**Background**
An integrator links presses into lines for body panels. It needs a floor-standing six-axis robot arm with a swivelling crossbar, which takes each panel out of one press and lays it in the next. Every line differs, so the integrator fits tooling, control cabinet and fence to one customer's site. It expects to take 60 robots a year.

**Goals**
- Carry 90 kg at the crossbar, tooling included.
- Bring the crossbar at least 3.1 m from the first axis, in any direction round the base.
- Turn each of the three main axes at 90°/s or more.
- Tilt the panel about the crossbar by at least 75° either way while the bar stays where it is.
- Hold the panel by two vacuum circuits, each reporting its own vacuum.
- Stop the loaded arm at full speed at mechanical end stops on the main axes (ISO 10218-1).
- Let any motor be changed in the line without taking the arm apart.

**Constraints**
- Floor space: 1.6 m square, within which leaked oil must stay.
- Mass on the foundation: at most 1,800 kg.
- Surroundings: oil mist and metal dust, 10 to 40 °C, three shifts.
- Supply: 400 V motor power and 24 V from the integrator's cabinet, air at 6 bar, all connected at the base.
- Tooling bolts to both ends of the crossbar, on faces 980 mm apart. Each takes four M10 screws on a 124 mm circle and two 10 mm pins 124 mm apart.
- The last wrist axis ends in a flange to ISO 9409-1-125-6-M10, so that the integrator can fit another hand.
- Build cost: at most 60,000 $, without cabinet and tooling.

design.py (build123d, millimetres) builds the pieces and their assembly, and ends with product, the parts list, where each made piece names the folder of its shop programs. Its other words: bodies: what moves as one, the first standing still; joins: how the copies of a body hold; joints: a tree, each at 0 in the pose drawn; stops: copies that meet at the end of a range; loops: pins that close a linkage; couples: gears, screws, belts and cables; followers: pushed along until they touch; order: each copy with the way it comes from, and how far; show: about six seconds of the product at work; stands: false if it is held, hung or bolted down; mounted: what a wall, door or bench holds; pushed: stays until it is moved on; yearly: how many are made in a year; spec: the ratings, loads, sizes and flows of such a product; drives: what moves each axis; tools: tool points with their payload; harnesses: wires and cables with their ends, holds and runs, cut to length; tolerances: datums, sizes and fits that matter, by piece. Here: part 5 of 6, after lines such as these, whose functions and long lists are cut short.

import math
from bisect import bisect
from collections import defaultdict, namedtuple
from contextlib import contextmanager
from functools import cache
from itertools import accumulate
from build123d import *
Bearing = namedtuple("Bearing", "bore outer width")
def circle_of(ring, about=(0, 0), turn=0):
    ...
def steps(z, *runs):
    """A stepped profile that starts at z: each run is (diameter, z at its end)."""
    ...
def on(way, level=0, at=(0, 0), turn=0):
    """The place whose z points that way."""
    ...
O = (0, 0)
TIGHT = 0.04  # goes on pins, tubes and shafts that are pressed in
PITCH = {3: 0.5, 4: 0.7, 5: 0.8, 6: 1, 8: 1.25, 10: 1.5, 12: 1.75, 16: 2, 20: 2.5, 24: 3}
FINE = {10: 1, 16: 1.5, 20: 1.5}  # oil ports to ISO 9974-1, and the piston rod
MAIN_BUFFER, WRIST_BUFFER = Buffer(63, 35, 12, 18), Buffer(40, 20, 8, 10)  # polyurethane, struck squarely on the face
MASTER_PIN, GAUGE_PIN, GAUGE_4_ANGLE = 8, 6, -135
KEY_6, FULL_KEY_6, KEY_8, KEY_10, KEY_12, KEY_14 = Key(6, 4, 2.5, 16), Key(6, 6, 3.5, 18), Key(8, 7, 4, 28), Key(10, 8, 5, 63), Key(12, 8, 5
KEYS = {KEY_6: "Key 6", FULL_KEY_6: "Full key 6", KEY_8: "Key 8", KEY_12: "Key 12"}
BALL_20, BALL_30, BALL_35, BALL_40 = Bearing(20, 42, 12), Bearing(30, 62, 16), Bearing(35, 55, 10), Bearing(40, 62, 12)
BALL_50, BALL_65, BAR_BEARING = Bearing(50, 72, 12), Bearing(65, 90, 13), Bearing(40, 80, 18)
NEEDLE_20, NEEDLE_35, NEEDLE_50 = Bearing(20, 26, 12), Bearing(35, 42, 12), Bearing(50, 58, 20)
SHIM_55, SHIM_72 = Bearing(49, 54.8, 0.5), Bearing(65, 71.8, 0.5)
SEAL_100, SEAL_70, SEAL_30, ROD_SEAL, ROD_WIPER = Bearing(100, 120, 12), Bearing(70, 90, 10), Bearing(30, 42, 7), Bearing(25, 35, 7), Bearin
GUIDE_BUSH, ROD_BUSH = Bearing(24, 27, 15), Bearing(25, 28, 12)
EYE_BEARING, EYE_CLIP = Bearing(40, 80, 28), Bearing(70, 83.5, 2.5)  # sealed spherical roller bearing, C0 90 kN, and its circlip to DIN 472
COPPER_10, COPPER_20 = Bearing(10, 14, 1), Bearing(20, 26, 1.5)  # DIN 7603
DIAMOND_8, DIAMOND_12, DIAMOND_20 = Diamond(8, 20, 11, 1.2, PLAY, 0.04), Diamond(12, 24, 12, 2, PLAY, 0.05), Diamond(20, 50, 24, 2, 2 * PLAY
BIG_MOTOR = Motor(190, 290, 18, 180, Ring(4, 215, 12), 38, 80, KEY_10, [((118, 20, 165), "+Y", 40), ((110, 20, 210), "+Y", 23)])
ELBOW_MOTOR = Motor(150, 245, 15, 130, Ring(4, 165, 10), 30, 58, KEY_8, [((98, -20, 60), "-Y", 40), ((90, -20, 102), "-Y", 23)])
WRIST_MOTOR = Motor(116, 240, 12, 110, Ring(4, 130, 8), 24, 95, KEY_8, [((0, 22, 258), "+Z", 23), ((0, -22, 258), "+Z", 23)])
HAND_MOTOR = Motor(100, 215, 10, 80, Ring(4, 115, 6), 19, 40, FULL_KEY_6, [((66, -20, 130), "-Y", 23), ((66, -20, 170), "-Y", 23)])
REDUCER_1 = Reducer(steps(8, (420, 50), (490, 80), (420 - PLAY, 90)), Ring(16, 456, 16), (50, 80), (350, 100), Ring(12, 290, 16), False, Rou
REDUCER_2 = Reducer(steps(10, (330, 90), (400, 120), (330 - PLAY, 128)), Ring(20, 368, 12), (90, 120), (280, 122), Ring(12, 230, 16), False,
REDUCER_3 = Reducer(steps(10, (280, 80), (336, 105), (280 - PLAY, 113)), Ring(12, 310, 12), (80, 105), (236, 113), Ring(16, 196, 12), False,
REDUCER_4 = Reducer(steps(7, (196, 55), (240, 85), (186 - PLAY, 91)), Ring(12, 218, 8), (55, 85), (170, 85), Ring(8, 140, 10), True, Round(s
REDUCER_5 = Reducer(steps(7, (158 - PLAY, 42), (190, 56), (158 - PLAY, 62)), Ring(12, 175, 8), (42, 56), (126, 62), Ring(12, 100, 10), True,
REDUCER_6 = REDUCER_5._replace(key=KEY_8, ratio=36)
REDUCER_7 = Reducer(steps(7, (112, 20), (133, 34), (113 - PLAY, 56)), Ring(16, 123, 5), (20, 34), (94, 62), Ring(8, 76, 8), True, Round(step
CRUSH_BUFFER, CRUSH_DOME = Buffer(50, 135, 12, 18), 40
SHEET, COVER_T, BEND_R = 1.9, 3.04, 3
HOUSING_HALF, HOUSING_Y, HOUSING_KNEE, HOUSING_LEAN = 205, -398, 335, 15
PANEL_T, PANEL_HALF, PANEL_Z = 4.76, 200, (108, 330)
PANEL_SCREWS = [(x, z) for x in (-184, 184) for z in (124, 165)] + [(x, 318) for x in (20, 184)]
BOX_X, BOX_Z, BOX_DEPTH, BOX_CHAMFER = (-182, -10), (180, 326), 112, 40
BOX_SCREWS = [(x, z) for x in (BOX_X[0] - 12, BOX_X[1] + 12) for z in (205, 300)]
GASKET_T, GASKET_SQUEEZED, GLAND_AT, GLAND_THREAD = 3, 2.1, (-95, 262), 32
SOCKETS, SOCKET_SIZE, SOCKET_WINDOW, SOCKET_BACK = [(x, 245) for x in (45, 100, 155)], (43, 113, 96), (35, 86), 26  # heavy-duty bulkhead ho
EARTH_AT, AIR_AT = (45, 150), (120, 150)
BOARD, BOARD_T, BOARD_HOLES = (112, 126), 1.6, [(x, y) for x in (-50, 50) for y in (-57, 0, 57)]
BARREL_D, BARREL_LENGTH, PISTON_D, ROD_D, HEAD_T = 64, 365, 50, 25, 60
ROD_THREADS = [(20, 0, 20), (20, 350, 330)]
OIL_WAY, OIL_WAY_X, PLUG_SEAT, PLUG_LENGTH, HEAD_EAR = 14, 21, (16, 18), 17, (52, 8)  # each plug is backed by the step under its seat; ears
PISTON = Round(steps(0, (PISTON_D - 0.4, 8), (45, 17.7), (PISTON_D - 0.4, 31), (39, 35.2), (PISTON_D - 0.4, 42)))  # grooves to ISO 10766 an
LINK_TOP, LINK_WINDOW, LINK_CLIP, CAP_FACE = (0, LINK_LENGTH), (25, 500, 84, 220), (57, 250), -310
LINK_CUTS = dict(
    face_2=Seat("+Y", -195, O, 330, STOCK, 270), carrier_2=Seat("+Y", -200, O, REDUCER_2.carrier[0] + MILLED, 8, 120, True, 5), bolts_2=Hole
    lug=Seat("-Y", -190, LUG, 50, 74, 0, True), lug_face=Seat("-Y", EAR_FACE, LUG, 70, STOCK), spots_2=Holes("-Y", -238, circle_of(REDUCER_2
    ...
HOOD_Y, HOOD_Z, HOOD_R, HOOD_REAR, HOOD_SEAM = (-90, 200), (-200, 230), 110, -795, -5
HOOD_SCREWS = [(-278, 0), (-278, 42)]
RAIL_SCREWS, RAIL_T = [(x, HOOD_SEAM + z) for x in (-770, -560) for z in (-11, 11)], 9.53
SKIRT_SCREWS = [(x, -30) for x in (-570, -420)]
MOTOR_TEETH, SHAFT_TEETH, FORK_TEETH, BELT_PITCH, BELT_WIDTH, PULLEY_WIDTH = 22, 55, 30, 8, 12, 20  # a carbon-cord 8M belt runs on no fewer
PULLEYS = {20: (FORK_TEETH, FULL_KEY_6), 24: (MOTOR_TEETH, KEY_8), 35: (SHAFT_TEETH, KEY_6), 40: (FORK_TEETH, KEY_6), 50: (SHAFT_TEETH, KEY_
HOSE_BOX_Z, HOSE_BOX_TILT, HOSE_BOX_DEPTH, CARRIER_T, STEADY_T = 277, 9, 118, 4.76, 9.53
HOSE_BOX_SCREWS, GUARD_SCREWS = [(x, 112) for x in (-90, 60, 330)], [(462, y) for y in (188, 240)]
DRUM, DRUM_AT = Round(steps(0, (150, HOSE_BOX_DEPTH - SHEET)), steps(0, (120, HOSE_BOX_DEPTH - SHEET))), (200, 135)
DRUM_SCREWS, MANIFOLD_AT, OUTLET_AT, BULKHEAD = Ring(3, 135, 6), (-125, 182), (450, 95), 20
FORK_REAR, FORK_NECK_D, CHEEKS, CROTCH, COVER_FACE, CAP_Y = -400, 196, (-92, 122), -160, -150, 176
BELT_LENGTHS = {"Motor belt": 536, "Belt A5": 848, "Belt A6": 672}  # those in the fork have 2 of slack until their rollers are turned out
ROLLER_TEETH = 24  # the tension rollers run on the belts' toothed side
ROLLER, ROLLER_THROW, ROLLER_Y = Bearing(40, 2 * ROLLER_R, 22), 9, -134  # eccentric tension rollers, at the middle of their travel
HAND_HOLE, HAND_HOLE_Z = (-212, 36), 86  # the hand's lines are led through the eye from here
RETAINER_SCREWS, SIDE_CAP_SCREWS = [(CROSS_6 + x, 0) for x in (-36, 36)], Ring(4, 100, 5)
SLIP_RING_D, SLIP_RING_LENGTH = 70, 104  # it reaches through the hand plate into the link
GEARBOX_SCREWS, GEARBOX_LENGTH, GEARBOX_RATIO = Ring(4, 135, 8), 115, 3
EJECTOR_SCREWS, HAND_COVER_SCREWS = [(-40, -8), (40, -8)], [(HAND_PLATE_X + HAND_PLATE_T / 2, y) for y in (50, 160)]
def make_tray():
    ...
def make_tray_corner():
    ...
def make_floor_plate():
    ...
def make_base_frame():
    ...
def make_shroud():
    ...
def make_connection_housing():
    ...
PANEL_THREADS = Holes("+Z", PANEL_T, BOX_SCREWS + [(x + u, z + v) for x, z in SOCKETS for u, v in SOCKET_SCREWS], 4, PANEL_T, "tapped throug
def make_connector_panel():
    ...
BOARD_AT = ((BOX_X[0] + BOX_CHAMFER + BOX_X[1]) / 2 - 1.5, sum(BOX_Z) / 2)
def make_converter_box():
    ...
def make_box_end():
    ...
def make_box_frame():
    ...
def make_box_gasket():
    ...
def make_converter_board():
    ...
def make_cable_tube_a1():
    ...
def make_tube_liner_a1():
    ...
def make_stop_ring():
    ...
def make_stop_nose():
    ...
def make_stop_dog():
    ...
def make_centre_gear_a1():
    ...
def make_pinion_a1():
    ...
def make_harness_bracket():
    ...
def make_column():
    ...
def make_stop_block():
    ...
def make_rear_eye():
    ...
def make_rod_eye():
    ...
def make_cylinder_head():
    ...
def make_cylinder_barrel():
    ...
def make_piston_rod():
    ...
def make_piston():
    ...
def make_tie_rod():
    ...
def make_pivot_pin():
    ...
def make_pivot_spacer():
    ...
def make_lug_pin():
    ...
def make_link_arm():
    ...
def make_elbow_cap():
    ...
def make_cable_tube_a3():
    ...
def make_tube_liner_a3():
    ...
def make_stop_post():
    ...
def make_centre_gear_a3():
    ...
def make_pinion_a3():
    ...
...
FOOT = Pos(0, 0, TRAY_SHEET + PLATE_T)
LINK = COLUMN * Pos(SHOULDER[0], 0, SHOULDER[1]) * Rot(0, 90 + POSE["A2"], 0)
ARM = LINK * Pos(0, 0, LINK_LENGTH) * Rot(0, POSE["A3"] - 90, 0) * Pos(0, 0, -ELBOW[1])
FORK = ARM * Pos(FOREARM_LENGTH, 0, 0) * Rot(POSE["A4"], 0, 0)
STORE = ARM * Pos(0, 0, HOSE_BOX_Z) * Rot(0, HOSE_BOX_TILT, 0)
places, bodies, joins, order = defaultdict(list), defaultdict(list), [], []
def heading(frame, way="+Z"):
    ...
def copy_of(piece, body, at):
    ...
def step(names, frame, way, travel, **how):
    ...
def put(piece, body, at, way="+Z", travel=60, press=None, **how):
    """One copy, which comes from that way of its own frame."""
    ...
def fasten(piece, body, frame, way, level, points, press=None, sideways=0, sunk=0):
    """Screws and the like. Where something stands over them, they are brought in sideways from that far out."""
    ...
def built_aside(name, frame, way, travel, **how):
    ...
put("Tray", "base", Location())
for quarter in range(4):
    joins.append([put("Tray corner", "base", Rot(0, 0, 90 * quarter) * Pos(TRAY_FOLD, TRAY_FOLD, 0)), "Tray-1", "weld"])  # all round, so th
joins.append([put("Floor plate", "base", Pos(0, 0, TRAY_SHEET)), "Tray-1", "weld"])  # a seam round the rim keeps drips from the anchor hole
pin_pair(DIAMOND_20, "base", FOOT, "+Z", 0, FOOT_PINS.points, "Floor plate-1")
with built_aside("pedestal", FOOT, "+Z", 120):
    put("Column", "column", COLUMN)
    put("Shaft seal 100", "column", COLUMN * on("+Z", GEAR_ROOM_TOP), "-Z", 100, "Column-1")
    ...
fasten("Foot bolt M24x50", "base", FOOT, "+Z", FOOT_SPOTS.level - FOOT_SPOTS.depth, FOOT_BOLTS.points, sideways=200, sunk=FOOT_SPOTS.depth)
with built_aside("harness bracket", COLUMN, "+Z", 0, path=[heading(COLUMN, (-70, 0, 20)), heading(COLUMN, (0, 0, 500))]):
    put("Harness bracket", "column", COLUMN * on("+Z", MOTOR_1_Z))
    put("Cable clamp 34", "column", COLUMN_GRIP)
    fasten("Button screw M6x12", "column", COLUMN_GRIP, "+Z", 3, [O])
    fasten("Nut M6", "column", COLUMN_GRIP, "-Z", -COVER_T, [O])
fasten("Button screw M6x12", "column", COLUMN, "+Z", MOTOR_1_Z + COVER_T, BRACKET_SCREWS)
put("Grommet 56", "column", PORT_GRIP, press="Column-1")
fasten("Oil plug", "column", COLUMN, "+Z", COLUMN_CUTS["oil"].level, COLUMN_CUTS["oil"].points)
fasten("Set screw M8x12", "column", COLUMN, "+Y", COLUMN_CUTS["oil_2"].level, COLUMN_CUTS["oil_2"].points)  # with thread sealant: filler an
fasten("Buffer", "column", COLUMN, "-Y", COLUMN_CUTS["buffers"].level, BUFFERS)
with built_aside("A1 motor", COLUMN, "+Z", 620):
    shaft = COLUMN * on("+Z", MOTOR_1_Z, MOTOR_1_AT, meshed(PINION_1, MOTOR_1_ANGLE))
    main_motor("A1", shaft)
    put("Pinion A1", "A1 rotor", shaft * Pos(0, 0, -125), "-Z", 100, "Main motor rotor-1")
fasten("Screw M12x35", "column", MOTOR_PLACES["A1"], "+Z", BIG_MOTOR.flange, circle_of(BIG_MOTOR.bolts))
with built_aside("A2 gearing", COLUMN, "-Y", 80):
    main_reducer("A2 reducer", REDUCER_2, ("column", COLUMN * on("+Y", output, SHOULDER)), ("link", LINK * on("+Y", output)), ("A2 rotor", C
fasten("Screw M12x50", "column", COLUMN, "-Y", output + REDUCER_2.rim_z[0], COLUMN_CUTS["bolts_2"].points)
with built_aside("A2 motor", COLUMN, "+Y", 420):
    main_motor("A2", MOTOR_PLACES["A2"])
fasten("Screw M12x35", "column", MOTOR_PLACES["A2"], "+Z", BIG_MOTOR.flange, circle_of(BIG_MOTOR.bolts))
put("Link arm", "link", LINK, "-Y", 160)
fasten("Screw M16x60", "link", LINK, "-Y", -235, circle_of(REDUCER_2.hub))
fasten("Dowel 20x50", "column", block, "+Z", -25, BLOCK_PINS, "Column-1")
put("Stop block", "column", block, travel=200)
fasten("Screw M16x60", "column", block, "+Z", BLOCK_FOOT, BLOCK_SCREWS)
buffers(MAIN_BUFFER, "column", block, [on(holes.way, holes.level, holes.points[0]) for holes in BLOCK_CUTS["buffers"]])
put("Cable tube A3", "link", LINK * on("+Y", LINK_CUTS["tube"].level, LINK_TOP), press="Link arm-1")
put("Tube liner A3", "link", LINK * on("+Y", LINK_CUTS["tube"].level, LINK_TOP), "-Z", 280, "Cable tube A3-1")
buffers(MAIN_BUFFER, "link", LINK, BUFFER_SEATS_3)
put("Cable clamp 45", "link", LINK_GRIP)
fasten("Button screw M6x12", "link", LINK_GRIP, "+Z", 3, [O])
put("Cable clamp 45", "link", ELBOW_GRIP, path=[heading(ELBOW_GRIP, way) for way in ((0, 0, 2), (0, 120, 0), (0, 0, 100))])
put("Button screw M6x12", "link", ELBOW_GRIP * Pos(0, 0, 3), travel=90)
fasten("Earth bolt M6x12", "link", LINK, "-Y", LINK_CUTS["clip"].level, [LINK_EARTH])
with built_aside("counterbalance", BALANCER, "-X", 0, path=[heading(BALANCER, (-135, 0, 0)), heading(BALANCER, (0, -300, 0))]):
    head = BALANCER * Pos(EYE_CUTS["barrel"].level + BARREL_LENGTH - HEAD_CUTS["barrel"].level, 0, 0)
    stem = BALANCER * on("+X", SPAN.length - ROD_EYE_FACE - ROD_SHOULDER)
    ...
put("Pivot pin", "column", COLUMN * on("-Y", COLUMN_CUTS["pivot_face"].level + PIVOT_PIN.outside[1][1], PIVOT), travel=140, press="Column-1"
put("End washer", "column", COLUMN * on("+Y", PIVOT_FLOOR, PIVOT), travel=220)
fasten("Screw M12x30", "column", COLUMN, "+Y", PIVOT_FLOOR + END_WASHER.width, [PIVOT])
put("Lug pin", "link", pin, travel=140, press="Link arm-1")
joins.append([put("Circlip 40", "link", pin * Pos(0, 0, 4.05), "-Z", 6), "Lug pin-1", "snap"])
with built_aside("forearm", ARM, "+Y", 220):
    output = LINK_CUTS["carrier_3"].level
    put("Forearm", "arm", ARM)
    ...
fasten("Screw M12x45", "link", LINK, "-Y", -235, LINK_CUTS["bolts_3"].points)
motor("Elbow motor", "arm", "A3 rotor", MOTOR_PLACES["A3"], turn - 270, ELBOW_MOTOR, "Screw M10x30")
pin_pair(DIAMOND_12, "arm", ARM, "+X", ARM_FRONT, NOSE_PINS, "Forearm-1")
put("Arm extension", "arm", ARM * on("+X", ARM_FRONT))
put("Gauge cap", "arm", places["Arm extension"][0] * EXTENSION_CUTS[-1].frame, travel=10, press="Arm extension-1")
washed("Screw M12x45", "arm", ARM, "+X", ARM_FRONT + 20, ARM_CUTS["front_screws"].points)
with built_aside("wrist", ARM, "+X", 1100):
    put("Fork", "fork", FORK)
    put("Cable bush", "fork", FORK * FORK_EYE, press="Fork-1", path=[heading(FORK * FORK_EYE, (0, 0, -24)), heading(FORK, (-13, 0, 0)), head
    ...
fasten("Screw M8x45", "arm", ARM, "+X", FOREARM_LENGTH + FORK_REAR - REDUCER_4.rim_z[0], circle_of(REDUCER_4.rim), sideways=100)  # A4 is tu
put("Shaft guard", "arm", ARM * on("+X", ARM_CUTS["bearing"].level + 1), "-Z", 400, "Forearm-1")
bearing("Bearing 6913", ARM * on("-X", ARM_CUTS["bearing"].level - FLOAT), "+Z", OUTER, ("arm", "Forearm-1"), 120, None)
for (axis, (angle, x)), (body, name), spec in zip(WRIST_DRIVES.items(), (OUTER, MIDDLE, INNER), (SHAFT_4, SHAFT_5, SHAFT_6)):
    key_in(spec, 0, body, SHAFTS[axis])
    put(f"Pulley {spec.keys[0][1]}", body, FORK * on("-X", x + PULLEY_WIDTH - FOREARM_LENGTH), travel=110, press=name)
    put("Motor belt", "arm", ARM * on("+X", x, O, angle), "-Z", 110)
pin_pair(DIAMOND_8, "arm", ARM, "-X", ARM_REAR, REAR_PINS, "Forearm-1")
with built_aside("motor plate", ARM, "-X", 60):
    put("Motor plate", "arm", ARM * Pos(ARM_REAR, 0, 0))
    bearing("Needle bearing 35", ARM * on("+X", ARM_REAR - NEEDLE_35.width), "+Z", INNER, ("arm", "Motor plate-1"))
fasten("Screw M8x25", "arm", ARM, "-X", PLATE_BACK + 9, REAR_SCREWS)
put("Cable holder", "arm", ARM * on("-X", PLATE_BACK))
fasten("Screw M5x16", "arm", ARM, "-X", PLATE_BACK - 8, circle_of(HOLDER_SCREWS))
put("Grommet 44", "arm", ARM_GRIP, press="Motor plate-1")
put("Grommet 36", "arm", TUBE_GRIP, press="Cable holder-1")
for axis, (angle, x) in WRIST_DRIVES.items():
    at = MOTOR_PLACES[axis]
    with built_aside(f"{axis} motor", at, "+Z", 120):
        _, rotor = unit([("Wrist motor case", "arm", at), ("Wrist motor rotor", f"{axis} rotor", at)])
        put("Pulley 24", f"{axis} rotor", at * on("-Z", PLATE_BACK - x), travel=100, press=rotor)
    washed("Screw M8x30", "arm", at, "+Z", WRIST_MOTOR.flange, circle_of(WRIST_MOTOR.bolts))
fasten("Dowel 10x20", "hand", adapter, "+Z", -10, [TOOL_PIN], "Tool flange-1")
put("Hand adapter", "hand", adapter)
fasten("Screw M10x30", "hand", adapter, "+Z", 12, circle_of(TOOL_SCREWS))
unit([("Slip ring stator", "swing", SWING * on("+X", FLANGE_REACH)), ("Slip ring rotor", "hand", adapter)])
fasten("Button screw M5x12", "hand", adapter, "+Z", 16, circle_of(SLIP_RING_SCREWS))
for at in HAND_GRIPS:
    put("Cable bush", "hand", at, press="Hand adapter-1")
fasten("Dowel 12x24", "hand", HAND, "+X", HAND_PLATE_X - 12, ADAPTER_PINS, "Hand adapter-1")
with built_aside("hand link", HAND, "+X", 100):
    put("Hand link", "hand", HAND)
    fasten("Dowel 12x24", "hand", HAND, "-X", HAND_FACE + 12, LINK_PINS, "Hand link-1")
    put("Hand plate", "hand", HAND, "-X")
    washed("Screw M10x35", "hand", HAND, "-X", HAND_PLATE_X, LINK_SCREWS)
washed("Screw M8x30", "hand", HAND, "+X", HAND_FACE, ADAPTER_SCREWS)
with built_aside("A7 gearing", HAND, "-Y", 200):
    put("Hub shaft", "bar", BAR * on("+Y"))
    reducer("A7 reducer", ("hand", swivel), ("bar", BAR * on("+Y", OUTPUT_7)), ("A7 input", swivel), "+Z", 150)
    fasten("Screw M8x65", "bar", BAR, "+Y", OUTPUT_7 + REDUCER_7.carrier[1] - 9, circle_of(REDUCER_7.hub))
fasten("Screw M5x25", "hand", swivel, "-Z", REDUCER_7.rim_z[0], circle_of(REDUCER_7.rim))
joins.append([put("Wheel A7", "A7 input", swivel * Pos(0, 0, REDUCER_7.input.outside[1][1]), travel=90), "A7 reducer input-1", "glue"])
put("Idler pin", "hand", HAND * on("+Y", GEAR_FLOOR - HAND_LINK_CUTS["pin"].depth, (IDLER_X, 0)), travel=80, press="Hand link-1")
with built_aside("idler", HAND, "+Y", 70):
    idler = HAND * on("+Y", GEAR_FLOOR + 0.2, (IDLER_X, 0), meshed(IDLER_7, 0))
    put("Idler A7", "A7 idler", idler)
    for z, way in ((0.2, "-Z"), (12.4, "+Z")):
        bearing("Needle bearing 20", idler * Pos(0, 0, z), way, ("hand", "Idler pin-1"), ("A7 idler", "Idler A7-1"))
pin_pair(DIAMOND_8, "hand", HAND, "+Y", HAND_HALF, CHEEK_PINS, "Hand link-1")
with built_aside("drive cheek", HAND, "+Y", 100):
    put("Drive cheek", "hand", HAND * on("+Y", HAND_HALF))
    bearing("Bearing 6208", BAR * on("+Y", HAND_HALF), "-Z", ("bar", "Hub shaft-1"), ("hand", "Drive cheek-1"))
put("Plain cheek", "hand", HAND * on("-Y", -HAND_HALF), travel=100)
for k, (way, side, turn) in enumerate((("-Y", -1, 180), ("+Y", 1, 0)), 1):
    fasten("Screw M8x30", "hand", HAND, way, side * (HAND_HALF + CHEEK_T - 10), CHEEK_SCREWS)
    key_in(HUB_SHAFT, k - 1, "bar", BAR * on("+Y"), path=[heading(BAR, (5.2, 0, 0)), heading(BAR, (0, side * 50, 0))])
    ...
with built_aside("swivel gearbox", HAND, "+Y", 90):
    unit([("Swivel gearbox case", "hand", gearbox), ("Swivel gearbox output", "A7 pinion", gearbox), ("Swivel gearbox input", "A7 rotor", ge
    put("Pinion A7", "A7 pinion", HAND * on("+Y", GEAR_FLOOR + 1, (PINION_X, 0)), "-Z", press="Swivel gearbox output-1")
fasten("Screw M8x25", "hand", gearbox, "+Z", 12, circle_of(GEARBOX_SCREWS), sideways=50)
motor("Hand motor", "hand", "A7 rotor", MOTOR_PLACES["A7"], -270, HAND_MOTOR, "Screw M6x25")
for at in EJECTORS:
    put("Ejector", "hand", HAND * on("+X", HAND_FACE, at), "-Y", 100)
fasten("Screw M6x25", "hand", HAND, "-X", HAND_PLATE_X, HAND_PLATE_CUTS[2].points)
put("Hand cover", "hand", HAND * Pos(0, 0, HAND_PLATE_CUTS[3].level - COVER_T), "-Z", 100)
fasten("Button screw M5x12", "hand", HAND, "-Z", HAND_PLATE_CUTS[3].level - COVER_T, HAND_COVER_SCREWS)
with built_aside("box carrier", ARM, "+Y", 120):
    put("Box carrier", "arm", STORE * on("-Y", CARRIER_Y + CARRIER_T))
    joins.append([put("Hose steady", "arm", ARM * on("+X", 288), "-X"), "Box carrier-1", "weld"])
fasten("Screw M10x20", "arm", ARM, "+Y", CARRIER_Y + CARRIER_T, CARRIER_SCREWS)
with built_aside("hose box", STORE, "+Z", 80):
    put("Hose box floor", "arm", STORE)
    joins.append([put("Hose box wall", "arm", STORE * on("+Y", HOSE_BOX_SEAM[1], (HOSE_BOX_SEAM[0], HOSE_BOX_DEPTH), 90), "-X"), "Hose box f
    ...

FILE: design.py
fasten("Button screw M8x16", "arm", STORE, "+Z", SHEET, HOSE_BOX_SCREWS)
step([copy_of("Nut M8", "arm", STORE * on("-Z", -CARRIER_T, at)) for at in HOSE_BOX_SCREWS], STORE, "-Z", 0, path=[heading(STORE, (0, 0, -12)), heading(STORE, (0, -260, 0))])
PANEL, BOX_FRONT = FOOT * on("-Y", HOUSING_Y - PANEL_T), HOUSING_Y - PANEL_T - BOX_DEPTH
with built_aside("connector panel", FOOT, "-Y", 60):
    put("Connector panel", "base", FOOT * on("-Y", HOUSING_Y))
    fasten("Panel socket", "base", PANEL, "+Z", 0, SOCKETS)
    fasten("Screw M4x10", "base", PANEL, "+Z", 5, PANEL_THREADS.points[len(BOX_SCREWS):])
    put("Air inlet", "base", PANEL * Pos(AIR_AT))
    put("Lock nut M20", "base", PANEL * on("-Z", -PANEL_T, AIR_AT), travel=30)
    BOX_GRIP = PANEL * on("-Z", -PANEL_T, GLAND_AT)
    put("Cable gland", "base", BOX_GRIP, travel=20)
    put("Lock nut M32", "base", PANEL * Pos(GLAND_AT), travel=20)
    fasten("Earth bolt M8x25", "base", PANEL, "-Z", -PANEL_T, [EARTH_AT])
    put("Nut M8", "base", PANEL * Pos(EARTH_AT), travel=30)
fasten("Button screw M5x12", "base", PANEL, "+Z", 0, PANEL_SCREWS)
put("Box gasket", "base", PANEL)
with built_aside("converter box", FOOT, "-Y", 60):
    put("Converter box", "base", FOOT * on("+Y", BOX_FRONT))
    for way, z in (("-Z", BOX_Z[0]), ("+Z", BOX_Z[1] - SHEET)):
        joins.append([put("Box end", "base", FOOT * Pos(0, BOX_FRONT, z), way), "Converter box-1", "weld"])
    put("Box frame", "base", PANEL * Pos(0, 0, GASKET_SQUEEZED), "-Z")
    joins.extend(["Box frame-1", name, "weld"] for name in ("Converter box-1", "Box end-1", "Box end-2"))
    posts = [(BOARD_AT[0] + x, BOARD_AT[1] + z) for x, z in BOARD_HOLES]
    fasten("Standoff M3x8", "base", FOOT, "+Y", BOX_FRONT, posts, "Converter box-1")
    put("Converter board", "base", FOOT * on("+Y", BOX_FRONT + 8, BOARD_AT), travel=130)
    fasten("Button screw M3x6", "base", FOOT, "+Y", BOX_FRONT + 8 + BOARD_T, posts)
fasten("Screw M4x10", "base", PANEL, "+Z", GASKET_SQUEEZED + COVER_T, BOX_SCREWS)
with built_aside("upper hood", ARM, "+Z", 300):
    put("Upper hood", "arm", ARM * on("-Y", HOOD_Y[1] + COVER_T, (HOOD_REAR, HOOD_SEAM + 2)))
    put("Hood rail", "arm", ARM * on("-Y", HOOD_Y[1]), travel=20)
    fasten("Button screw M5x12", "arm", ARM, "+Y", HOOD_Y[1] + COVER_T, RAIL_SCREWS[1::2])
fasten("Button screw M8x16", "arm", ARM, "+Z", HOOD_Z[1] + COVER_T, HOOD_SCREWS)
with built_aside("lower hood", ARM, "-Z", 240):
    put("Hood skirt", "arm", ARM * on("+Z", HOOD_Z[0]))
    fasten("Clinch nut M5", "arm", ARM, "+Z", HOOD_Z[0] + COVER_T, SKIRT_SCREWS, "Hood skirt-1")
    put("Lower hood", "arm", ARM * on("+Y", HOOD_Y[1], (HOOD_REAR, HOOD_SEAM - 2)), "+Y")
    fasten("Button screw M5x12", "arm", ARM, "-Z", HOOD_Z[0] - COVER_T, SKIRT_SCREWS)
fasten("Button screw M8x16", "arm", ARM, "-Z", HOOD_Z[0] - COVER_T, HOOD_SCREWS)
fasten("Button screw M5x12", "arm", ARM, "+Y", HOOD_Y[1] + COVER_T, RAIL_SCREWS[::2])
put("Hose box lid", "arm", STORE * on("+Z", HOSE_BOX_DEPTH))
fasten("Button screw M6x16", "arm", STORE, "+Z", HOSE_BOX_DEPTH + SHEET, circle_of(DRUM_SCREWS, DRUM_AT, 90))
put("Elbow cap", "link", LINK * on("-Y", CAP_FACE, LINK_TOP))
fasten("Button screw M6x12", "link", LINK, "-Y", CAP_FACE - COVER_T, LINK_CUTS["cap_screws"].points)
put("Blanking plug", "fork", FORK * on("+Z", HAND_HOLE_Z, HAND_HOLE), press="Fork-1")
put("Side cap", "fork", FORK * on("+Y", CAP_Y))
fasten("Button screw M5x12", "fork", FORK, "+Y", CAP_Y + COVER_T, circle_of(SIDE_CAP_SCREWS))


def copies(piece, shape):
    return [shape.moved(at) for at in places[piece]]


if __name__ == "__main__":
    assembly = Compound(children=[
        *copies("Tray", make_tray()),  # Tray
        *copies("Tray corner", make_tray_corner()),  # Tray corner
        *copies("Floor plate", make_floor_plate()),  # Floor plate
        *copies("Dowel 20x50", dowel(20, 50)),  # Dowel 20x50
        *copies("Diamond pin 20", diamond_pin(DIAMOND_20)),  # Diamond pin 20
        *copies("Column", make_column()),  # Column
        *copies("Shaft seal 100", shaft_seal(SEAL_100)),  # Shaft seal 100
        *copies("Stop dog", make_stop_dog()),  # Stop dog
        *copies("A1 reducer case", reducer_case(REDUCER_1)),  # A1 reducer case
        *copies("A1 reducer carrier", reducer_carrier(REDUCER_1)),  # A1 reducer carrier
        *copies("A1 reducer input", reducer_input(REDUCER_1)),  # A1 reducer input
        *copies("O-ring 415x3", o_ring(415, 3)),  # O-ring 415x3
        *copies("O-ring 160x3", o_ring(160, 3)),  # O-ring 160x3
        *copies("Centre gear A1", make_centre_gear_a1()),  # Centre gear A1
        *copies("Screw M16x55", cap_screw(16, 55)),  # Screw M16x55
        *copies("Base frame", make_base_frame()),  # Base frame
        *copies("Cable tube A1", make_cable_tube_a1()),  # Cable tube A1
        *copies("Tube liner A1", make_tube_liner_a1()),  # Tube liner A1
        *copies("Buffer 63", buffer(MAIN_BUFFER)),  # Buffer 63
        *copies("Crush buffer", make_crush_buffer()),  # Crush buffer
        *copies("Stop ring", make_stop_ring()),  # Stop ring
        *copies("Stop nose", make_stop_nose()),  # Stop nose
        *copies("Drain fitting", make_drain_fitting()),  # Drain fitting
        *copies("Drain union", make_drain_union()),  # Drain union
        *copies("Grommet 48", grommet(48, 34)),  # Grommet 48
        *copies("Earth bolt M8x16", hex_bolt(8, 16)),  # Earth bolt M8x16
        *copies("Connection housing", make_connection_housing()),  # Connection housing
        *copies("Clinch nut M5", plain(steps(-0.9, (6.4, 0), (8.7, 2)), steps(-0.9, (5, 2)))),  # Clinch nut M5
        *copies("Shroud", make_shroud()),  # Shroud
        *copies("Button screw M6x12", button_screw(6, 12)),  # Button screw M6x12
        *copies("Foot bolt M24x50", hex_bolt(24, 50)),  # Foot bolt M24x50
        *copies("Harness bracket", make_harness_bracket()),  # Harness bracket
        *copies("Cable clamp 34", cable_clamp(34)),  # Cable clamp 34
        *copies("Nut M6", nut(6)),  # Nut M6
        *copies("Grommet 56", grommet(56, 45)),  # Grommet 56
        *copies("Grommet 44", grommet(44, 28)),  # Grommet 44
        *copies("Oil plug", make_oil_plug()),  # Oil plug
        *copies("Set screw M8x12", set_screw(8, 12)),  # Set screw M8x12
        *copies("Buffer", plain((*steps(-20, (12, 0)), (44, 0), (44, 34), (38, 38)))),  # Buffer
        *copies("Main motor case", motor_case(BIG_MOTOR)),  # Main motor case
        *copies("Main motor rotor", motor_rotor(BIG_MOTOR)),  # Main motor rotor
        *copies("O-ring 177x2", o_ring(177, 2)),  # O-ring 177x2
        *copies("Pinion A1", make_pinion_a1()),  # Pinion A1
        *copies("Screw M12x35", cap_screw(12, 35)),  # Screw M12x35
        *copies("A2 reducer case", reducer_case(REDUCER_2)),  # A2 reducer case
        *copies("A2 reducer carrier", reducer_carrier(REDUCER_2)),  # A2 reducer carrier
        *copies("A2 reducer input", reducer_input(REDUCER_2)),  # A2 reducer input
        *copies("O-ring 325x3", o_ring(325, 3)),  # O-ring 325x3
        *copies("Screw M12x50", cap_screw(12, 50)),  # Screw M12x50
        *copies("Link arm", make_link_arm()),  # Link arm
        *copies("Screw M16x60", cap_screw(16, 60)),  # Screw M16x60

        *copies("Stop block", make_stop_block()),  # Stop block
        *copies("Cable tube A3", make_cable_tube_a3()),  # Cable tube A3
        *copies("Tube liner A3", make_tube_liner_a3()),  # Tube liner A3
        *copies("Cable clamp 45", cable_clamp(45)),  # Cable clamp 45
        *copies("Earth bolt M6x12", hex_bolt(6, 12)),  # Earth bolt M6x12
        *copies("Cylinder head", make_cylinder_head()),  # Cylinder head
        *copies("Rod seal", tube(ROD_SEAL.outer, ROD_D - 1.6, ROD_SEAL.width)),  # Rod seal
        *copies("Rod bush", bush(ROD_BUSH)),  # Rod bush
        *copies("Rod wiper", tube(ROD_WIPER.outer, ROD_D - 0.8, ROD_WIPER.width)),  # Rod wiper
        *copies("Sealing plug", dowel(PLUG_SEAT[0] + 2 * TIGHT, PLUG_LENGTH)),  # Sealing plug
        *copies("Piston rod", make_piston_rod()),  # Piston rod
        *copies("Piston", make_piston()),  # Piston
        *copies("Piston seal", tube(PISTON_D + 1, PISTON.outside[6][0], 4)),  # Piston seal
        *copies("Guide ring", make_guide_ring()),  # Guide ring
        *copies("Cylinder barrel", make_cylinder_barrel()),  # Cylinder barrel
        *copies("O-ring 56x2.5", o_ring(56, 2.5)),  # O-ring 56x2.5
        *copies("Rear eye", make_rear_eye()),  # Rear eye
        *copies("Eye bearing inner", inner_ring(EYE_BEARING)),  # Eye bearing inner
        *copies("Eye bearing outer", outer_ring(EYE_BEARING)),  # Eye bearing outer
        *copies("Circlip 80", circlip(EYE_CLIP, 22)),  # Circlip 80
        *copies("Pivot spacer", make_pivot_spacer()),  # Pivot spacer
        *copies("Tie rod", make_tie_rod()),  # Tie rod
        *copies("Nut M12", nut(12)),  # Nut M12
        *copies("Rod eye", make_rod_eye()),  # Rod eye
        *copies("Sealing ring 20", sealing_ring(COPPER_20)),  # Sealing ring 20
        *copies("Accumulator", make_accumulator()),  # Accumulator
        *copies("Sealing ring 10", sealing_ring(COPPER_10)),  # Sealing ring 10
        *copies("Pressure gauge", make_pressure_gauge()),  # Pressure gauge
        *copies("Filling valve", make_filling_valve()),  # Filling valve
        *copies("Bursting plug", make_bursting_plug()),  # Bursting plug
        *copies("Pivot pin", make_pivot_pin()),  # Pivot pin
        *copies("End washer", make_end_washer()),  # End washer
        *copies("Screw M12x30", cap_screw(12, 30)),  # Screw M12x30
        *copies("Lug pin", make_lug_pin()),  # Lug pin
        *copies("Circlip 40", circlip(Bearing(37.5, 48, 1.75), 4)),  # Circlip 40
        *copies("Forearm", make_forearm()),  # Forearm
        *copies("Shaft seal 70", shaft_seal(SEAL_70)),  # Shaft seal 70
        *copies("Stop post", make_stop_post()),  # Stop post
        *copies("Shaft seal 30", shaft_seal(SEAL_30)),  # Shaft seal 30
        *copies("Bearing 6206 inner", inner_ring(BALL_30)),  # Bearing 6206 inner
        *copies("Bearing 6206 outer", outer_ring(BALL_30)),  # Bearing 6206 outer
        *copies("Pinion A3", make_pinion_a3()),  # Pinion A3
        *copies("Key 8", parallel_key(KEY_8)),  # Key 8
        *copies("Motor sleeve", make_motor_sleeve()),  # Motor sleeve
        *copies("A3 reducer case", reducer_case(REDUCER_3)),  # A3 reducer case
        *copies("A3 reducer carrier", reducer_carrier(REDUCER_3)),  # A3 reducer carrier
        *copies("A3 reducer input", reducer_input(REDUCER_3)),  # A3 reducer input
        *copies("O-ring 275x3", o_ring(275, 3)),  # O-ring 275x3
        *copies("Centre gear A3", make_centre_gear_a3()),  # Centre gear A3
        *copies("Screw M12x45", cap_screw(12, 45)),  # Screw M12x45
        *copies("Elbow motor case", motor_case(ELBOW_MOTOR)),  # Elbow motor case
        *copies("Elbow motor rotor", motor_rotor(ELBOW_MOTOR)),  # Elbow motor rotor
        *copies("Screw M10x30", cap_screw(10, 30)),  # Screw M10x30
        *copies("Dowel 12x24", dowel(12, 24)),  # Dowel 12x24
        *copies("Diamond pin 12", diamond_pin(DIAMOND_12)),  # Diamond pin 12
        *copies("Arm extension", make_arm_extension()),  # Arm extension
        *copies("Gauge cap", plain((*steps(-6, (GAUGE_PIN + 2 * TIGHT, 0), (20, 8)), (16, 10)))),  # Gauge cap
        *copies("Washer M12", washer(12)),  # Washer M12
        *copies("Fork", make_fork()),  # Fork
        *copies("Cable bush", grommet(22, 15, 0)),  # Cable bush
        *copies("Grommet 36", grommet(36, 15, 0)),  # Grommet 36
        *copies("Bearing 6004 inner", inner_ring(BALL_20)),  # Bearing 6004 inner
        *copies("Bearing 6004 outer", outer_ring(BALL_20)),  # Bearing 6004 outer
        *copies("Cross shaft A6", make_cross_shaft_a6()),  # Cross shaft A6
        *copies("Key 6", parallel_key(KEY_6)),  # Key 6
        *copies("Mitre gear 20", make_mitre_gear_20()),  # Mitre gear 20
        *copies("Mitre gear 35", make_mitre_gear_35()),  # Mitre gear 35
        *copies("Cross shaft A5", make_cross_shaft_a5()),  # Cross shaft A5
        *copies("Buffer 40", buffer(WRIST_BUFFER)),  # Buffer 40
        *copies("Bearing retainer", make_bearing_retainer()),  # Bearing retainer
        *copies("Button screw M5x12", button_screw(5, 12)),  # Button screw M5x12
        *copies("Countersunk screw M4x12", countersunk_screw(4, 12)),  # Countersunk screw M4x12
        *copies("Inner shaft", make_inner_shaft()),  # Inner shaft
        *copies("Guide bush", bush(GUIDE_BUSH)),  # Guide bush
        *copies("Middle shaft", make_middle_shaft()),  # Middle shaft
        *copies("Needle bearing 35 inner", needle_cage(NEEDLE_35)),  # Needle bearing 35 inner
        *copies("Needle bearing 35 outer", drawn_cup(NEEDLE_35)),  # Needle bearing 35 outer
        *copies("Bearing 6907 inner", inner_ring(BALL_35)),  # Bearing 6907 inner
        *copies("Bearing 6907 outer", outer_ring(BALL_35)),  # Bearing 6907 outer
        *copies("Mitre gear 50", make_mitre_gear_50()),  # Mitre gear 50
        *copies("Neck plate", make_neck_plate()),  # Neck plate
        *copies("Bearing bell", make_bearing_bell()),  # Bearing bell
        *copies("Shim 55", tube(SHIM_55.outer, SHIM_55.bore, SHIM_55.width)),  # Shim 55
        *copies("Shim 72", tube(SHIM_72.outer, SHIM_72.bore, SHIM_72.width)),  # Shim 72
        *copies("A4 reducer case", reducer_case(REDUCER_4)),  # A4 reducer case
        *copies("A4 reducer carrier", reducer_carrier(REDUCER_4)),  # A4 reducer carrier
        *copies("A4 reducer input", reducer_input(REDUCER_4)),  # A4 reducer input
        *copies("Screw M10x90", cap_screw(10, 90)),  # Screw M10x90
        *copies("Outer shaft", make_outer_shaft()),  # Outer shaft
        *copies("Needle bearing 50 inner", needle_cage(NEEDLE_50)),  # Needle bearing 50 inner
        *copies("Needle bearing 50 outer", drawn_cup(NEEDLE_50)),  # Needle bearing 50 outer
        *copies("Swing housing", make_swing_housing()),  # Swing housing
        *copies("Bearing 6910 inner", inner_ring(BALL_50)),  # Bearing 6910 inner
        *copies("Bearing 6910 outer", outer_ring(BALL_50)),  # Bearing 6910 outer
        *copies("Journal", make_journal()),  # Journal
        *copies("Centre shaft", make_centre_shaft()),  # Centre shaft
        *copies("A5 reducer case", reducer_case(REDUCER_5)),  # A5 reducer case
        *copies("A5 reducer carrier", reducer_carrier(REDUCER_5)),  # A5 reducer carrier
        *copies("A5 reducer input", reducer_input(REDUCER_5)),  # A5 reducer input
        *copies("Screw M8x30", cap_screw(8, 30)),  # Screw M8x30
        *copies("Screw M10x65", cap_screw(10, 65)),  # Screw M10x65
        *copies("Quill", make_quill()),  # Quill
        *copies("Needle bearing 20 inner", needle_cage(NEEDLE_20)),  # Needle bearing 20 inner
        *copies("Needle bearing 20 outer", drawn_cup(NEEDLE_20)),  # Needle bearing 20 outer
        *copies("Roller spacer", tube(20, 10.5, ROLLER.width)),  # Roller spacer
        *copies("Full key 6", parallel_key(FULL_KEY_6)),  # Full key 6
        *copies("Pulley 20", pulley(20)),  # Pulley 20
        *copies("Pulley 40", pulley(40)),  # Pulley 40
        *copies("Belt A5", fork_belt("A5")),  # Belt A5
        *copies("Tension roller eccentric", make_tension_roller_eccentric()),  # Tension roller eccentric
        *copies("Tension roller ring", make_tension_roller_ring()),  # Tension roller ring
        *copies("Belt A6", fork_belt("A6")),  # Belt A6
        *copies("Screw M10x50", cap_screw(10, 50)),  # Screw M10x50
        *copies("Belt cover", make_belt_cover()),  # Belt cover
        *copies("Screw M5x16", cap_screw(5, 16)),  # Screw M5x16
        *copies("Guide tube A6", make_guide_tube_a6()),  # Guide tube A6
        *copies("Edge bush", make_edge_bush()),  # Edge bush
        *copies("Bearing sleeve", make_bearing_sleeve()),  # Bearing sleeve
        *copies("Bearing 6908 inner", inner_ring(BALL_40)),  # Bearing 6908 inner
        *copies("Bearing 6908 outer", outer_ring(BALL_40)),  # Bearing 6908 outer
        *copies("Input shaft A6", make_input_shaft_a6()),  # Input shaft A6
        *copies("A6 reducer case", reducer_case(REDUCER_6)),  # A6 reducer case
        *copies("A6 reducer carrier", reducer_carrier(REDUCER_6)),  # A6 reducer carrier
        *copies("A6 reducer input", reducer_input(REDUCER_6)),  # A6 reducer input
        *copies("Tool flange", make_tool_flange()),  # Tool flange
        *copies("Screw M8x25", cap_screw(8, 25)),  # Screw M8x25
        *copies("Screw M8x45", cap_screw(8, 45)),  # Screw M8x45
        *copies("Shaft guard", make_shaft_guard()),  # Shaft guard
        *copies("Bearing 6913 inner", inner_ring(BALL_65)),  # Bearing 6913 inner
        *copies("Bearing 6913 outer", outer_ring(BALL_65)),  # Bearing 6913 outer
        *copies("Pulley 65", pulley(65)),  # Pulley 65
        *copies("Pulley 50", pulley(50)),  # Pulley 50
        *copies("Pulley 35", pulley(35)),  # Pulley 35
        *copies("Dowel 8x20", dowel(8, 20)),  # Dowel 8x20
        *copies("Diamond pin 8", diamond_pin(DIAMOND_8)),  # Diamond pin 8
        *copies("Motor plate", make_motor_plate()),  # Motor plate
        *copies("Cable holder", make_cable_holder()),  # Cable holder
        *copies("Guide tube A4", make_guide_tube_a4()),  # Guide tube A4
        *copies("Wrist motor case", motor_case(WRIST_MOTOR)),  # Wrist motor case
        *copies("Wrist motor rotor", motor_rotor(WRIST_MOTOR)),  # Wrist motor rotor
        *copies("Pulley 24", pulley(24)),  # Pulley 24
        *copies("Motor belt", make_motor_belt()),  # Motor belt
        *copies("Washer M8", washer(8)),  # Washer M8
        *copies("Dowel 10x20", dowel(10, 20)),  # Dowel 10x20
        *copies("Hand adapter", make_hand_adapter()),  # Hand adapter
        *copies("Slip ring stator", make_slip_ring_stator()),  # Slip ring stator
        *copies("Slip ring rotor", make_slip_ring_rotor()),  # Slip ring rotor
        *copies("Hand link", make_hand_link()),  # Hand link
        *copies("Hand plate", make_hand_plate()),  # Hand plate
        *copies("Washer M10", washer(10)),  # Washer M10
        *copies("Screw M10x35", cap_screw(10, 35)),  # Screw M10x35
        *copies("Idler pin", make_idler_pin()),  # Idler pin
        *copies("Idler A7", make_idler_a7()),  # Idler A7
        *copies("Hub shaft", make_hub_shaft()),  # Hub shaft
        *copies("A7 reducer case", reducer_case(REDUCER_7)),  # A7 reducer case
        *copies("A7 reducer carrier", reducer_carrier(REDUCER_7)),  # A7 reducer carrier
        *copies("A7 reducer input", reducer_input(REDUCER_7)),  # A7 reducer input
        *copies("Screw M8x65", cap_screw(8, 65)),  # Screw M8x65
        *copies("Screw M5x25", cap_screw(5, 25)),  # Screw M5x25
        *copies("Key 12", parallel_key(KEY_12)),  # Key 12
        *copies("Wheel A7", make_wheel_a7()),  # Wheel A7
        *copies("Plain cheek", make_plain_cheek()),  # Plain cheek
        *copies("Bearing 6208 inner", inner_ring(BAR_BEARING)),  # Bearing 6208 inner
        *copies("Bearing 6208 outer", outer_ring(BAR_BEARING)),  # Bearing 6208 outer
        *copies("Bar hub", make_bar_hub()),  # Bar hub
        *copies("Crossbar tube", make_crossbar_tube()),  # Crossbar tube
        *copies("Tooling coupling", make_tooling_coupling()),  # Tooling coupling
        *copies("Suction union", make_suction_union()),  # Suction union
        *copies("Button screw M8x16", button_screw(8, 16)),  # Button screw M8x16
        *copies("Drive cheek", make_drive_cheek()),  # Drive cheek
        *copies("Swivel gearbox case", make_swivel_gearbox_case()),  # Swivel gearbox case
        *copies("Swivel gearbox output", make_swivel_gearbox_output()),  # Swivel gearbox output
        *copies("Swivel gearbox input", make_swivel_gearbox_input()),  # Swivel gearbox input
        *copies("Pinion A7", make_pinion_a7()),  # Pinion A7
        *copies("Hand motor case", motor_case(HAND_MOTOR)),  # Hand motor case
        *copies("Hand motor rotor", motor_rotor(HAND_MOTOR)),  # Hand motor rotor
        *copies("Screw M6x25", cap_screw(6, 25)),  # Screw M6x25
        *copies("Ejector", make_ejector()),  # Ejector
        *copies("Hand cover", make_hand_cover()),  # Hand cover
        *copies("Box carrier", make_box_carrier()),  # Box carrier
        *copies("Hose steady", make_hose_steady()),  # Hose steady
        *copies("Screw M10x20", cap_screw(10, 20)),  # Screw M10x20
        *copies("Hose box floor", make_hose_box_floor()),  # Hose box floor
        *copies("Hose box wall", make_hose_box_wall()),  # Hose box wall
        *copies("Hose drum", make_hose_drum()),  # Hose drum
        *copies("Button screw M6x16", button_screw(6, 16)),  # Button screw M6x16
        *copies("Hose guide", make_hose_guide()),  # Hose guide
        *copies("Nut M8", nut(8)),  # Nut M8
        *copies("Air manifold", make_air_manifold()),  # Air manifold
        *copies("Tool line coupling", make_tool_line_coupling()),  # Tool line coupling
        *copies("Lock nut M20", nut(BULKHEAD)),  # Lock nut M20
        *copies("Connector panel", make_connector_panel()),  # Connector panel
        *copies("Panel socket", make_panel_socket()),  # Panel socket
        *copies("Screw M4x10", cap_screw(4, 10)),  # Screw M4x10
        *copies("Air inlet", make_air_inlet()),  # Air inlet
        *copies("Cable gland", make_cable_gland()),  # Cable gland
        *copies("Lock nut M32", nut(GLAND_THREAD)),  # Lock nut M32
        *copies("Earth bolt M8x25", hex_bolt(8, 25)),  # Earth bolt M8x25
        *copies("Converter box", make_converter_box()),  # Converter box
        *copies("Box end", make_box_end()),  # Box end
        *copies("Box frame", make_box_frame()),  # Box frame
        *copies("Box gasket", make_box_gasket()),  # Box gasket
        *copies("Standoff M3x8", make_standoff()),  # Standoff M3x8
        *copies("Converter board", make_converter_board()),  # Converter board
        *copies("Button screw M3x6", button_screw(3, 6)),  # Button screw M3x6
        *copies("Upper hood", make_upper_hood()),  # Upper hood
        *copies("Hood rail", make_hood_rail()),  # Hood rail
        *copies("Hood skirt", make_hood_skirt()),  # Hood skirt
        *copies("Lower hood", make_lower_hood()),  # Lower hood
        *copies("Hose box lid", make_hose_box_lid()),  # Hose box lid
        *copies("Elbow cap", make_elbow_cap()),  # Elbow cap
        *copies("Blanking plug", plain(steps(-14, (44, 0), (52, 3)))),  # Blanking plug
        *copies("Side cap", make_side_cap()),  # Side cap
    ])

WHITE, BLUE, BLACK, DARK = "#e4e7e0 paint", "#4d739c paint", "#242424 paint", "#403e3b paint"
IRON, CAST_ALLOY, ALLOY, SHEET_ALLOY = "cast iron", "aluminium A356", "aluminium 6061-T6", "aluminium 5052-H32"
MILD, DC01, TOUGH, GEAR_STEEL = "mild steel S235", "steel DC01", "alloy steel 42CrMo4", "case-hardening steel 16MnCr5"


def made(material, finish, *names):
    return {name: {"folder": name.lower().replace(" ", "_"), "material": material, "finish": finish} for name in names}


def bought(name, kg, finish="steel", material="steel", **more):
    return {"bought": name, "grams": round(kg * 1000, 1), "finish": finish, "material": material, **more}


def threads(points, d, start, end, male=False, pitch=None):
    return [{"male": male, "d": d, "pitch": pitch or PITCH[d], "from": [*at, start], "to": [*at, end]} for at in points]


def motor_pieces(name, rating, kg, finish, brake=""):
    sold = f"AC servo motor 400 V {rating}, 2.5 times that torque at its peak, with resolver, shaft seal and 24 V holding brake{brake}"
    return {f"{name} case": bought(sold, 0.75 * kg, finish), f"{name} rotor": bought(sold, 0.25 * kg)}


def reducer_pieces(name, spec, kg, finish):
    sold = f"cycloidal reducer {spec.ratio}:1, {spec.torque} N m, with main bearings and oil seals"
    tapped = {} if spec.through else {"threads": threads(circle_of(spec.hub), spec.hub.thread, 0, 2 * spec.hub.thread)}
    shaft = (spec.input.outside[0][0] ** 2 - spec.input.inside[0][0] ** 2) * spec.carrier[1] * 6e-6
    return {f"{name} case": bought(sold, 0.42 * kg, finish), f"{name} carrier": bought(sold, 0.58 * kg - shaft, "blackened steel", **tapped), f"{name} input": bought(sold, shaft)}


def bearing_pieces(name, sold, b):
    kg = (b.outer ** 2 - b.bore ** 2) * b.width * 4.3e-6
    return {f"{name} {ring}": bought(f"{sold}, {b.bore} x {b.outer} x {b.width}", kg / 2) for ring in ("inner", "outer")}


def rubber(name, kg, **more):
    return bought(name, kg, "black rubber", "rubber NBR", **more)


STANDARDS = {"Screw": "ISO4762", "Button screw": "ISO7380", "Countersunk screw": "ISO10642", "Foot bolt": "ISO4017", "Earth bolt": "ISO4017", "Nut": "ISO4032", "Washer": "ISO7089", "Dowel": "ISO2338", "Set screw": "ISO4026", "O-ring": "ORING", "Clinch nut": "CLINCH", "Standoff": "STANDOFF"}
pieces = {
    **made(IRON, WHITE, "Base frame", "Column", "Link arm"), **made(IRON, BLUE, "Fork"),
    **made(CAST_ALLOY, WHITE, "Forearm", "Arm extension", "Swing housing"), **made(CAST_ALLOY, BLUE, "Belt cover"),  # the foundry delivers A356 in temper T6
    **made(MILD, "#c9c9cb paint", "Tray", "Tray corner", "Floor plate"), **made(MILD, BLUE, "Box carrier", "Hose steady", "Hose guide"), **made(MILD, "zinc steel", "Bearing retainer", "End washer", "Harness bracket"), **made(TOUGH, "blackened steel", "Tie rod"),
    **made(DC01, BLUE, "Shroud", "Connection housing"), **made("stainless steel 304", "stainless steel", "Guide tube A4", "Guide tube A6"), **made(DC01, "#f4f4f2 paint", "Connector panel", "Converter box", "Box end", "Box frame"),
    **made(SHEET_ALLOY, BLUE, "Upper hood", "Lower hood", "Side cap", "Hand cover"), **made(SHEET_ALLOY, WHITE, "Elbow cap"), **made(SHEET_ALLOY, DARK, "Hose box floor", "Hood rail", "Hood skirt"), **made(SHEET_ALLOY, "#8d8b89 paint", "Hose box wall", "Hose box lid"),
    **made(ALLOY, WHITE, "Motor plate"), **made(ALLOY, BLUE, "Hand adapter"), **made(ALLOY, DARK, "Drive cheek", "Plain cheek"),
    **made(ALLOY, "aluminium", "Shaft guard", "Cable holder", "Neck plate", "Bearing sleeve", "Hand plate", "Hand link", "Crossbar tube", "Tooling coupling"),
    **made("steel C45", BLACK, "Rear eye", "Rod eye", "Cylinder head", "Cylinder barrel"), **made("steel C45", "blackened steel", "Cable tube A1", "Cable tube A3", "Piston", "Pivot spacer", "Motor sleeve", "Bearing bell"), **made("steel C45", "chrome", "Piston rod"),
    **made(TOUGH, "blackened steel", "Pivot pin", "Lug pin", "Cross shaft A5", "Cross shaft A6", "Quill", "Journal", "Input shaft A6", "Hub shaft", "Stop dog", "Stop post"),
    **made(TOUGH, "blackened steel", "Stop block"), **made("structural steel S355", "zinc steel", "Stop ring", "Stop nose"),  # the block is cut from stock that is sold quenched and tempered
    **made(TOUGH, "steel", "Outer shaft"), **made("bearing steel 100Cr6", "steel", "Middle shaft", "Inner shaft"), **made(TOUGH, "nickel", "Tool flange"), **made("steel C45", "nickel", "Bar hub"),
    **made(GEAR_STEEL, "steel", "Centre gear A1", "Pinion A1", "Centre gear A3", "Pinion A3", "Mitre gear 20", "Mitre gear 35", "Mitre gear 50", "Pinion A7", "Idler A7", "Wheel A7", "Idler pin", "Centre shaft"),
    **made("acetal (POM)", "black plastic", "Hose drum", "Tube liner A1", "Tube liner A3"), **made("foam", "black rubber", "Box gasket"), **made("FR4", "green", "Converter board"),

    **{name: {"bought": f"{STANDARDS[kind]} {size}"} for name in places for kind, _, size in [name.rpartition(" ")] if kind in STANDARDS},
    **motor_pieces("Main motor", "12 kW, 27 N m up to 4250 rpm, 19 A", 30, BLACK, " of 60 N m"), **motor_pieces("Elbow motor", "11 kW, 23 N m up to 4600 rpm, 18 A", 19, BLUE),
    **motor_pieces("Wrist motor", "3 kW, 9 N m up to 3200 rpm, 5.5 A", 10, BLACK), **motor_pieces("Hand motor", "1.1 kW, 3.2 N m up to 3200 rpm, 2.4 A", 5.5, "#b4bfce paint"),
    **reducer_pieces("A1 reducer", REDUCER_1, 95, BLACK), **reducer_pieces("A2 reducer", REDUCER_2, 72, WHITE), **reducer_pieces("A3 reducer", REDUCER_3, 54, WHITE),
    **reducer_pieces("A4 reducer", REDUCER_4, 17, BLUE), **reducer_pieces("A5 reducer", REDUCER_5, 9, WHITE), **reducer_pieces("A6 reducer", REDUCER_6, 9, WHITE), **reducer_pieces("A7 reducer", REDUCER_7, 3.8, "blackened steel"),
    **{f"Swivel gearbox {part}": bought(f"planetary gearbox {GEARBOX_RATIO}:1, 60 N m", kg, finish, **more) for part, kg, finish, more in
       (("case", 2.4, BLUE, {"threads": threads(circle_of(HAND_MOTOR.bolts), 6, GEARBOX_LENGTH, GEARBOX_LENGTH - 18)}), ("output", 1, "steel", {}), ("input", 0.3, "steel", {}))},
    **{name: piece for number, b in (("6004", BALL_20), ("6206", BALL_30), ("6907", BALL_35), ("6908", BALL_40), ("6910", BALL_50), ("6913", BALL_65), ("6208", BAR_BEARING))
       for name, piece in bearing_pieces(f"Bearing {number}", f"sealed ball bearing {number}-2RS", b).items()},
    **{name: piece for b in (NEEDLE_20, NEEDLE_35, NEEDLE_50) for name, piece in bearing_pieces(f"Needle bearing {b.bore}", "needle roller bearing, cage and drawn shell", b).items()},
    **bearing_pieces("Eye bearing", "sealed spherical roller bearing BS2-2208-2RS", EYE_BEARING),
    **{name: bought(f"parallel key DIN6885 A {key.width} x {key.height} x {key.length}", key.width * key.height * key.length * 7.3e-6) for key, name in KEYS.items()},
    **{f"Pulley {bore}": bought(f"timing pulley 8M, {teeth} teeth, {BELT_WIDTH} mm belt, one flange, bored {bore} and keywayed {key.width} to order", (4 * tip_radius(teeth) ** 2 - bore ** 2) * PULLEY_WIDTH * 6e-6)
       for bore, (teeth, key) in PULLEYS.items()},
    **{name: bought(f"timing belt 8M, carbon cord, {BELT_WIDTH} wide, endless, {length} long", 0.04, "#b8922e plastic", "polyurethane rubber", flexible=True) for name, length in BELT_LENGTHS.items()},
    **{f"Tension roller {part}": bought(f"eccentric belt tension roller 8M, {ROLLER_TEETH} teeth, 18 wide, flanged, with sealed ball bearing", 0.2) for part in ("eccentric", "ring")},
    **{f"Diamond pin {pin.d}": bought(f"diamond locating pin {pin.d} x {pin.length}, hardened and ground, press-in shank {pin.d + pin.tight:g}, head {pin.d - pin.play:g} with lands {pin.land} wide", pin.d ** 2 * pin.length * 4.4e-6)
       for pin in (DIAMOND_8, DIAMOND_12, DIAMOND_20)},
    "Roller spacer": bought("steel spacer 10.5 x 20 x 22", 0.04),
    **{f"Shim {b.outer:.0f}": bought(f"shim ring for a bearing's outer ring, {b.bore} x {b.outer} x {b.width}, from a set in steps of 0.05", 0.002) for b in (SHIM_55, SHIM_72)},
    "Edge bush": bought("flared insulating end bush for a 24 x 1 tube", 0.001, "black plastic", "nylon"), "Gauge cap": bought("push-in silicone plug for a 6 mm hole", 0.004, "#ffffff plastic", "silicone rubber"),
    **{f"Buffer {b.d}": bought(f"polyurethane stop buffer {b.d} x {b.height} with stud M{b.thread}", b.d ** 2 * b.height * 1.4e-6, "black rubber", "polyurethane rubber", threads=threads([O], b.thread, 0, -b.stud, True))
       for b in (MAIN_BUFFER, WRIST_BUFFER)},
    **{f"Shaft seal {b.bore}": rubber(f"rotary shaft seal {b.bore} x {b.outer} x {b.width}, type A, nbr", b.outer * b.width * 5e-5) for b in (SEAL_100, SEAL_70, SEAL_30)},
    **{name: bought(f"wrapped bush, PTFE lined, {b.bore} x {b.outer} x {b.width}", kg, "bronze", "bronze") for name, b, kg in (("Guide bush", GUIDE_BUSH, 0.008), ("Rod bush", ROD_BUSH, 0.012))},
    **{f"Cable clamp {d}": bought(f"P-clip {d} mm, band 20 wide, rubber-lined steel, M6", 0.03, "black rubber") for d in (34, 45)},
    **{f"Slip ring {part}": bought(f"slip ring {SLIP_RING_D} x {SLIP_RING_LENGTH} with a 6 mm air passage, 6 rings 600 V 6 A and 14 signal rings", kg, "aluminium", ALLOY) for part, kg in (("stator", 0.35), ("rotor", 0.85))},
    "Grommet 56": rubber("split conduit grommet 56 x 45", 0.02), "Grommet 48": rubber("split cable grommet 48 x 34", 0.02), "Grommet 44": rubber("split cable grommet 44 x 28", 0.02), "Grommet 36": rubber("split cable grommet 36 x 15", 0.014), "Cable bush": rubber("split cable grommet 22 x 15", 0.004),
    "Blanking plug": rubber("blanking plug 44", 0.03), "Rod seal": bought("polyurethane lip seal for a 25 mm rod, groove 35 x 8, 400 bar", 0.004, "black rubber", "polyurethane rubber"),
    "Piston seal": bought("polyurethane piston seal with energiser, 50 x 39 x 4.2, 400 bar", 0.004, "black rubber", "polyurethane rubber"), "Rod wiper": bought("polyurethane snap-in rod wiper seal 25 x 33 x 5", 0.003, "black rubber", "polyurethane rubber"),
    "Guide ring": bought("split piston guide ring 50 x 45 x 9.7, filled PTFE", 0.008, "black plastic", "PTFE"),
    "Bursting plug": bought("bursting disc plug, 320 bar, stud M10 x 1", 0.04, threads=threads([O], 10, 0, -12, True, FINE[10])), "Sealing plug": bought("expander sealing plug 16 x 17, 450 bar", 0.024),
    "Buffer": rubber("rubber buffer 44 x 38 with stud M12", 0.1, threads=threads([O], 12, 0, -20, True)),
    "Accumulator": bought("diaphragm accumulator 0.95 l, 330 bar, nitrogen, stud M20 x 1.5", 5, BLACK, threads=threads([O], 20, 0, -16, True, FINE[20])),
    "Pressure gauge": bought("pressure gauge 40, 0 to 400 bar, back entry M10 x 1", 0.09, threads=threads([O], 10, 0, -12, True, FINE[10])),
    "Filling valve": bought("self-closing hydraulic test coupling with cap, 400 bar, stud M10 x 1", 0.06, threads=threads([O], 10, 0, -12, True, FINE[10])),
    **{f"Sealing ring {b.bore}": bought(f"flat sealing ring DIN 7603 {b.bore} x {b.outer} x {b.width}, copper", (b.outer ** 2 - b.bore ** 2) * b.width * 6.7e-6, "copper", "copper") for b in (COPPER_10, COPPER_20)},
    "Oil plug": bought("magnetic screw plug M16 x 1.5 with sealing ring, hexagon socket 8", 0.025, threads=threads([O], 16, 0, -12, True, FINE[16])),
    "Drain fitting": bought("straight hose fitting for 12 mm hose, stud M16 x 1.5 with sealing ring", 0.05, "zinc steel", threads=threads([O], 16, 0, -12, True, FINE[16])),
    "Drain union": bought("bulkhead union for 12 mm hose, M16 x 1.5, with magnetic sealing cap", 0.09, "zinc steel", threads=threads([O], 16, 0, -36, True, FINE[16])),
    "Crush buffer": bought("single-use crash damper 50 x 135, folding tube with domed head, 75 kN over 95 mm, 7.1 kJ, stud M12", 0.55, "zinc steel", threads=threads([O], CRUSH_BUFFER.thread, 0, -CRUSH_BUFFER.stud, True)),
    "Circlip 40": bought("shaft circlip DIN 471 40 x 1.75", 0.006, "blackened steel", "spring steel", flexible=True),
    "Circlip 80": bought("bore circlip DIN 472 80 x 2.5", 0.022, "blackened steel", "spring steel", flexible=True),
    "Panel socket": bought("heavy-duty bulkhead socket size 16B, modular insert, 32 poles, 500 V, motor contacts 40 A, with flange gasket, closed back and multi-hole gland, IP65", 0.4, "#77787a paint", "aluminium"),
    "Air inlet": bought("bulkhead push-in fitting, one 12 mm hose in, two of 8 mm out", 0.08, "nickel", "brass", threads=threads([O], BULKHEAD, 0, -24, True, 1.5)),
    "Cable gland": bought("cable gland M32 x 1.5 with sealing ring and an insert of 8 holes, IP68", 0.1, "nickel", "brass", threads=threads([O], GLAND_THREAD, 0, -12, True, 1.5)),
    **{f"Lock nut M{d}": bought(f"bulkhead lock nut M{d} x 1.5", kg, "nickel", "brass", threads=threads([O], d, 0, high, pitch=1.5)) for d, high, kg in ((BULKHEAD, 8, 0.02), (GLAND_THREAD, 5, 0.014))},
    "Air manifold": bought("bulkhead air distributor, push-in ports for 8 and 10 mm hose", 0.15, BLUE, "aluminium", threads=threads([O], BULKHEAD, 0, 42, True, 1.5)),
    "Tool line coupling": bought("self-closing quick coupling block for the tool line", 0.9, "aluminium", "aluminium", threads=threads([O], BULKHEAD, 0, 42, True, 1.5)),
    "Suction union": bought("bulkhead push-in fitting for 12 mm hose", 0.07, "nickel", "brass", threads=threads([O], BULKHEAD, 0, 28, True, 1.5)),
    "Ejector": bought("compact vacuum ejector, 2.5 mm nozzle, 195 l/min, with 24 V suction and blow-off valves, check valve, vacuum switch and silencer", 1.4, "#667688 paint", "aluminium", threads=threads(EJECTOR_SCREWS, 6, 0, 16)),
}
pieces["Piston rod"]["threads"] = [thread for end in ROD_THREADS for thread in threads([O], *end, True, FINE[20])]
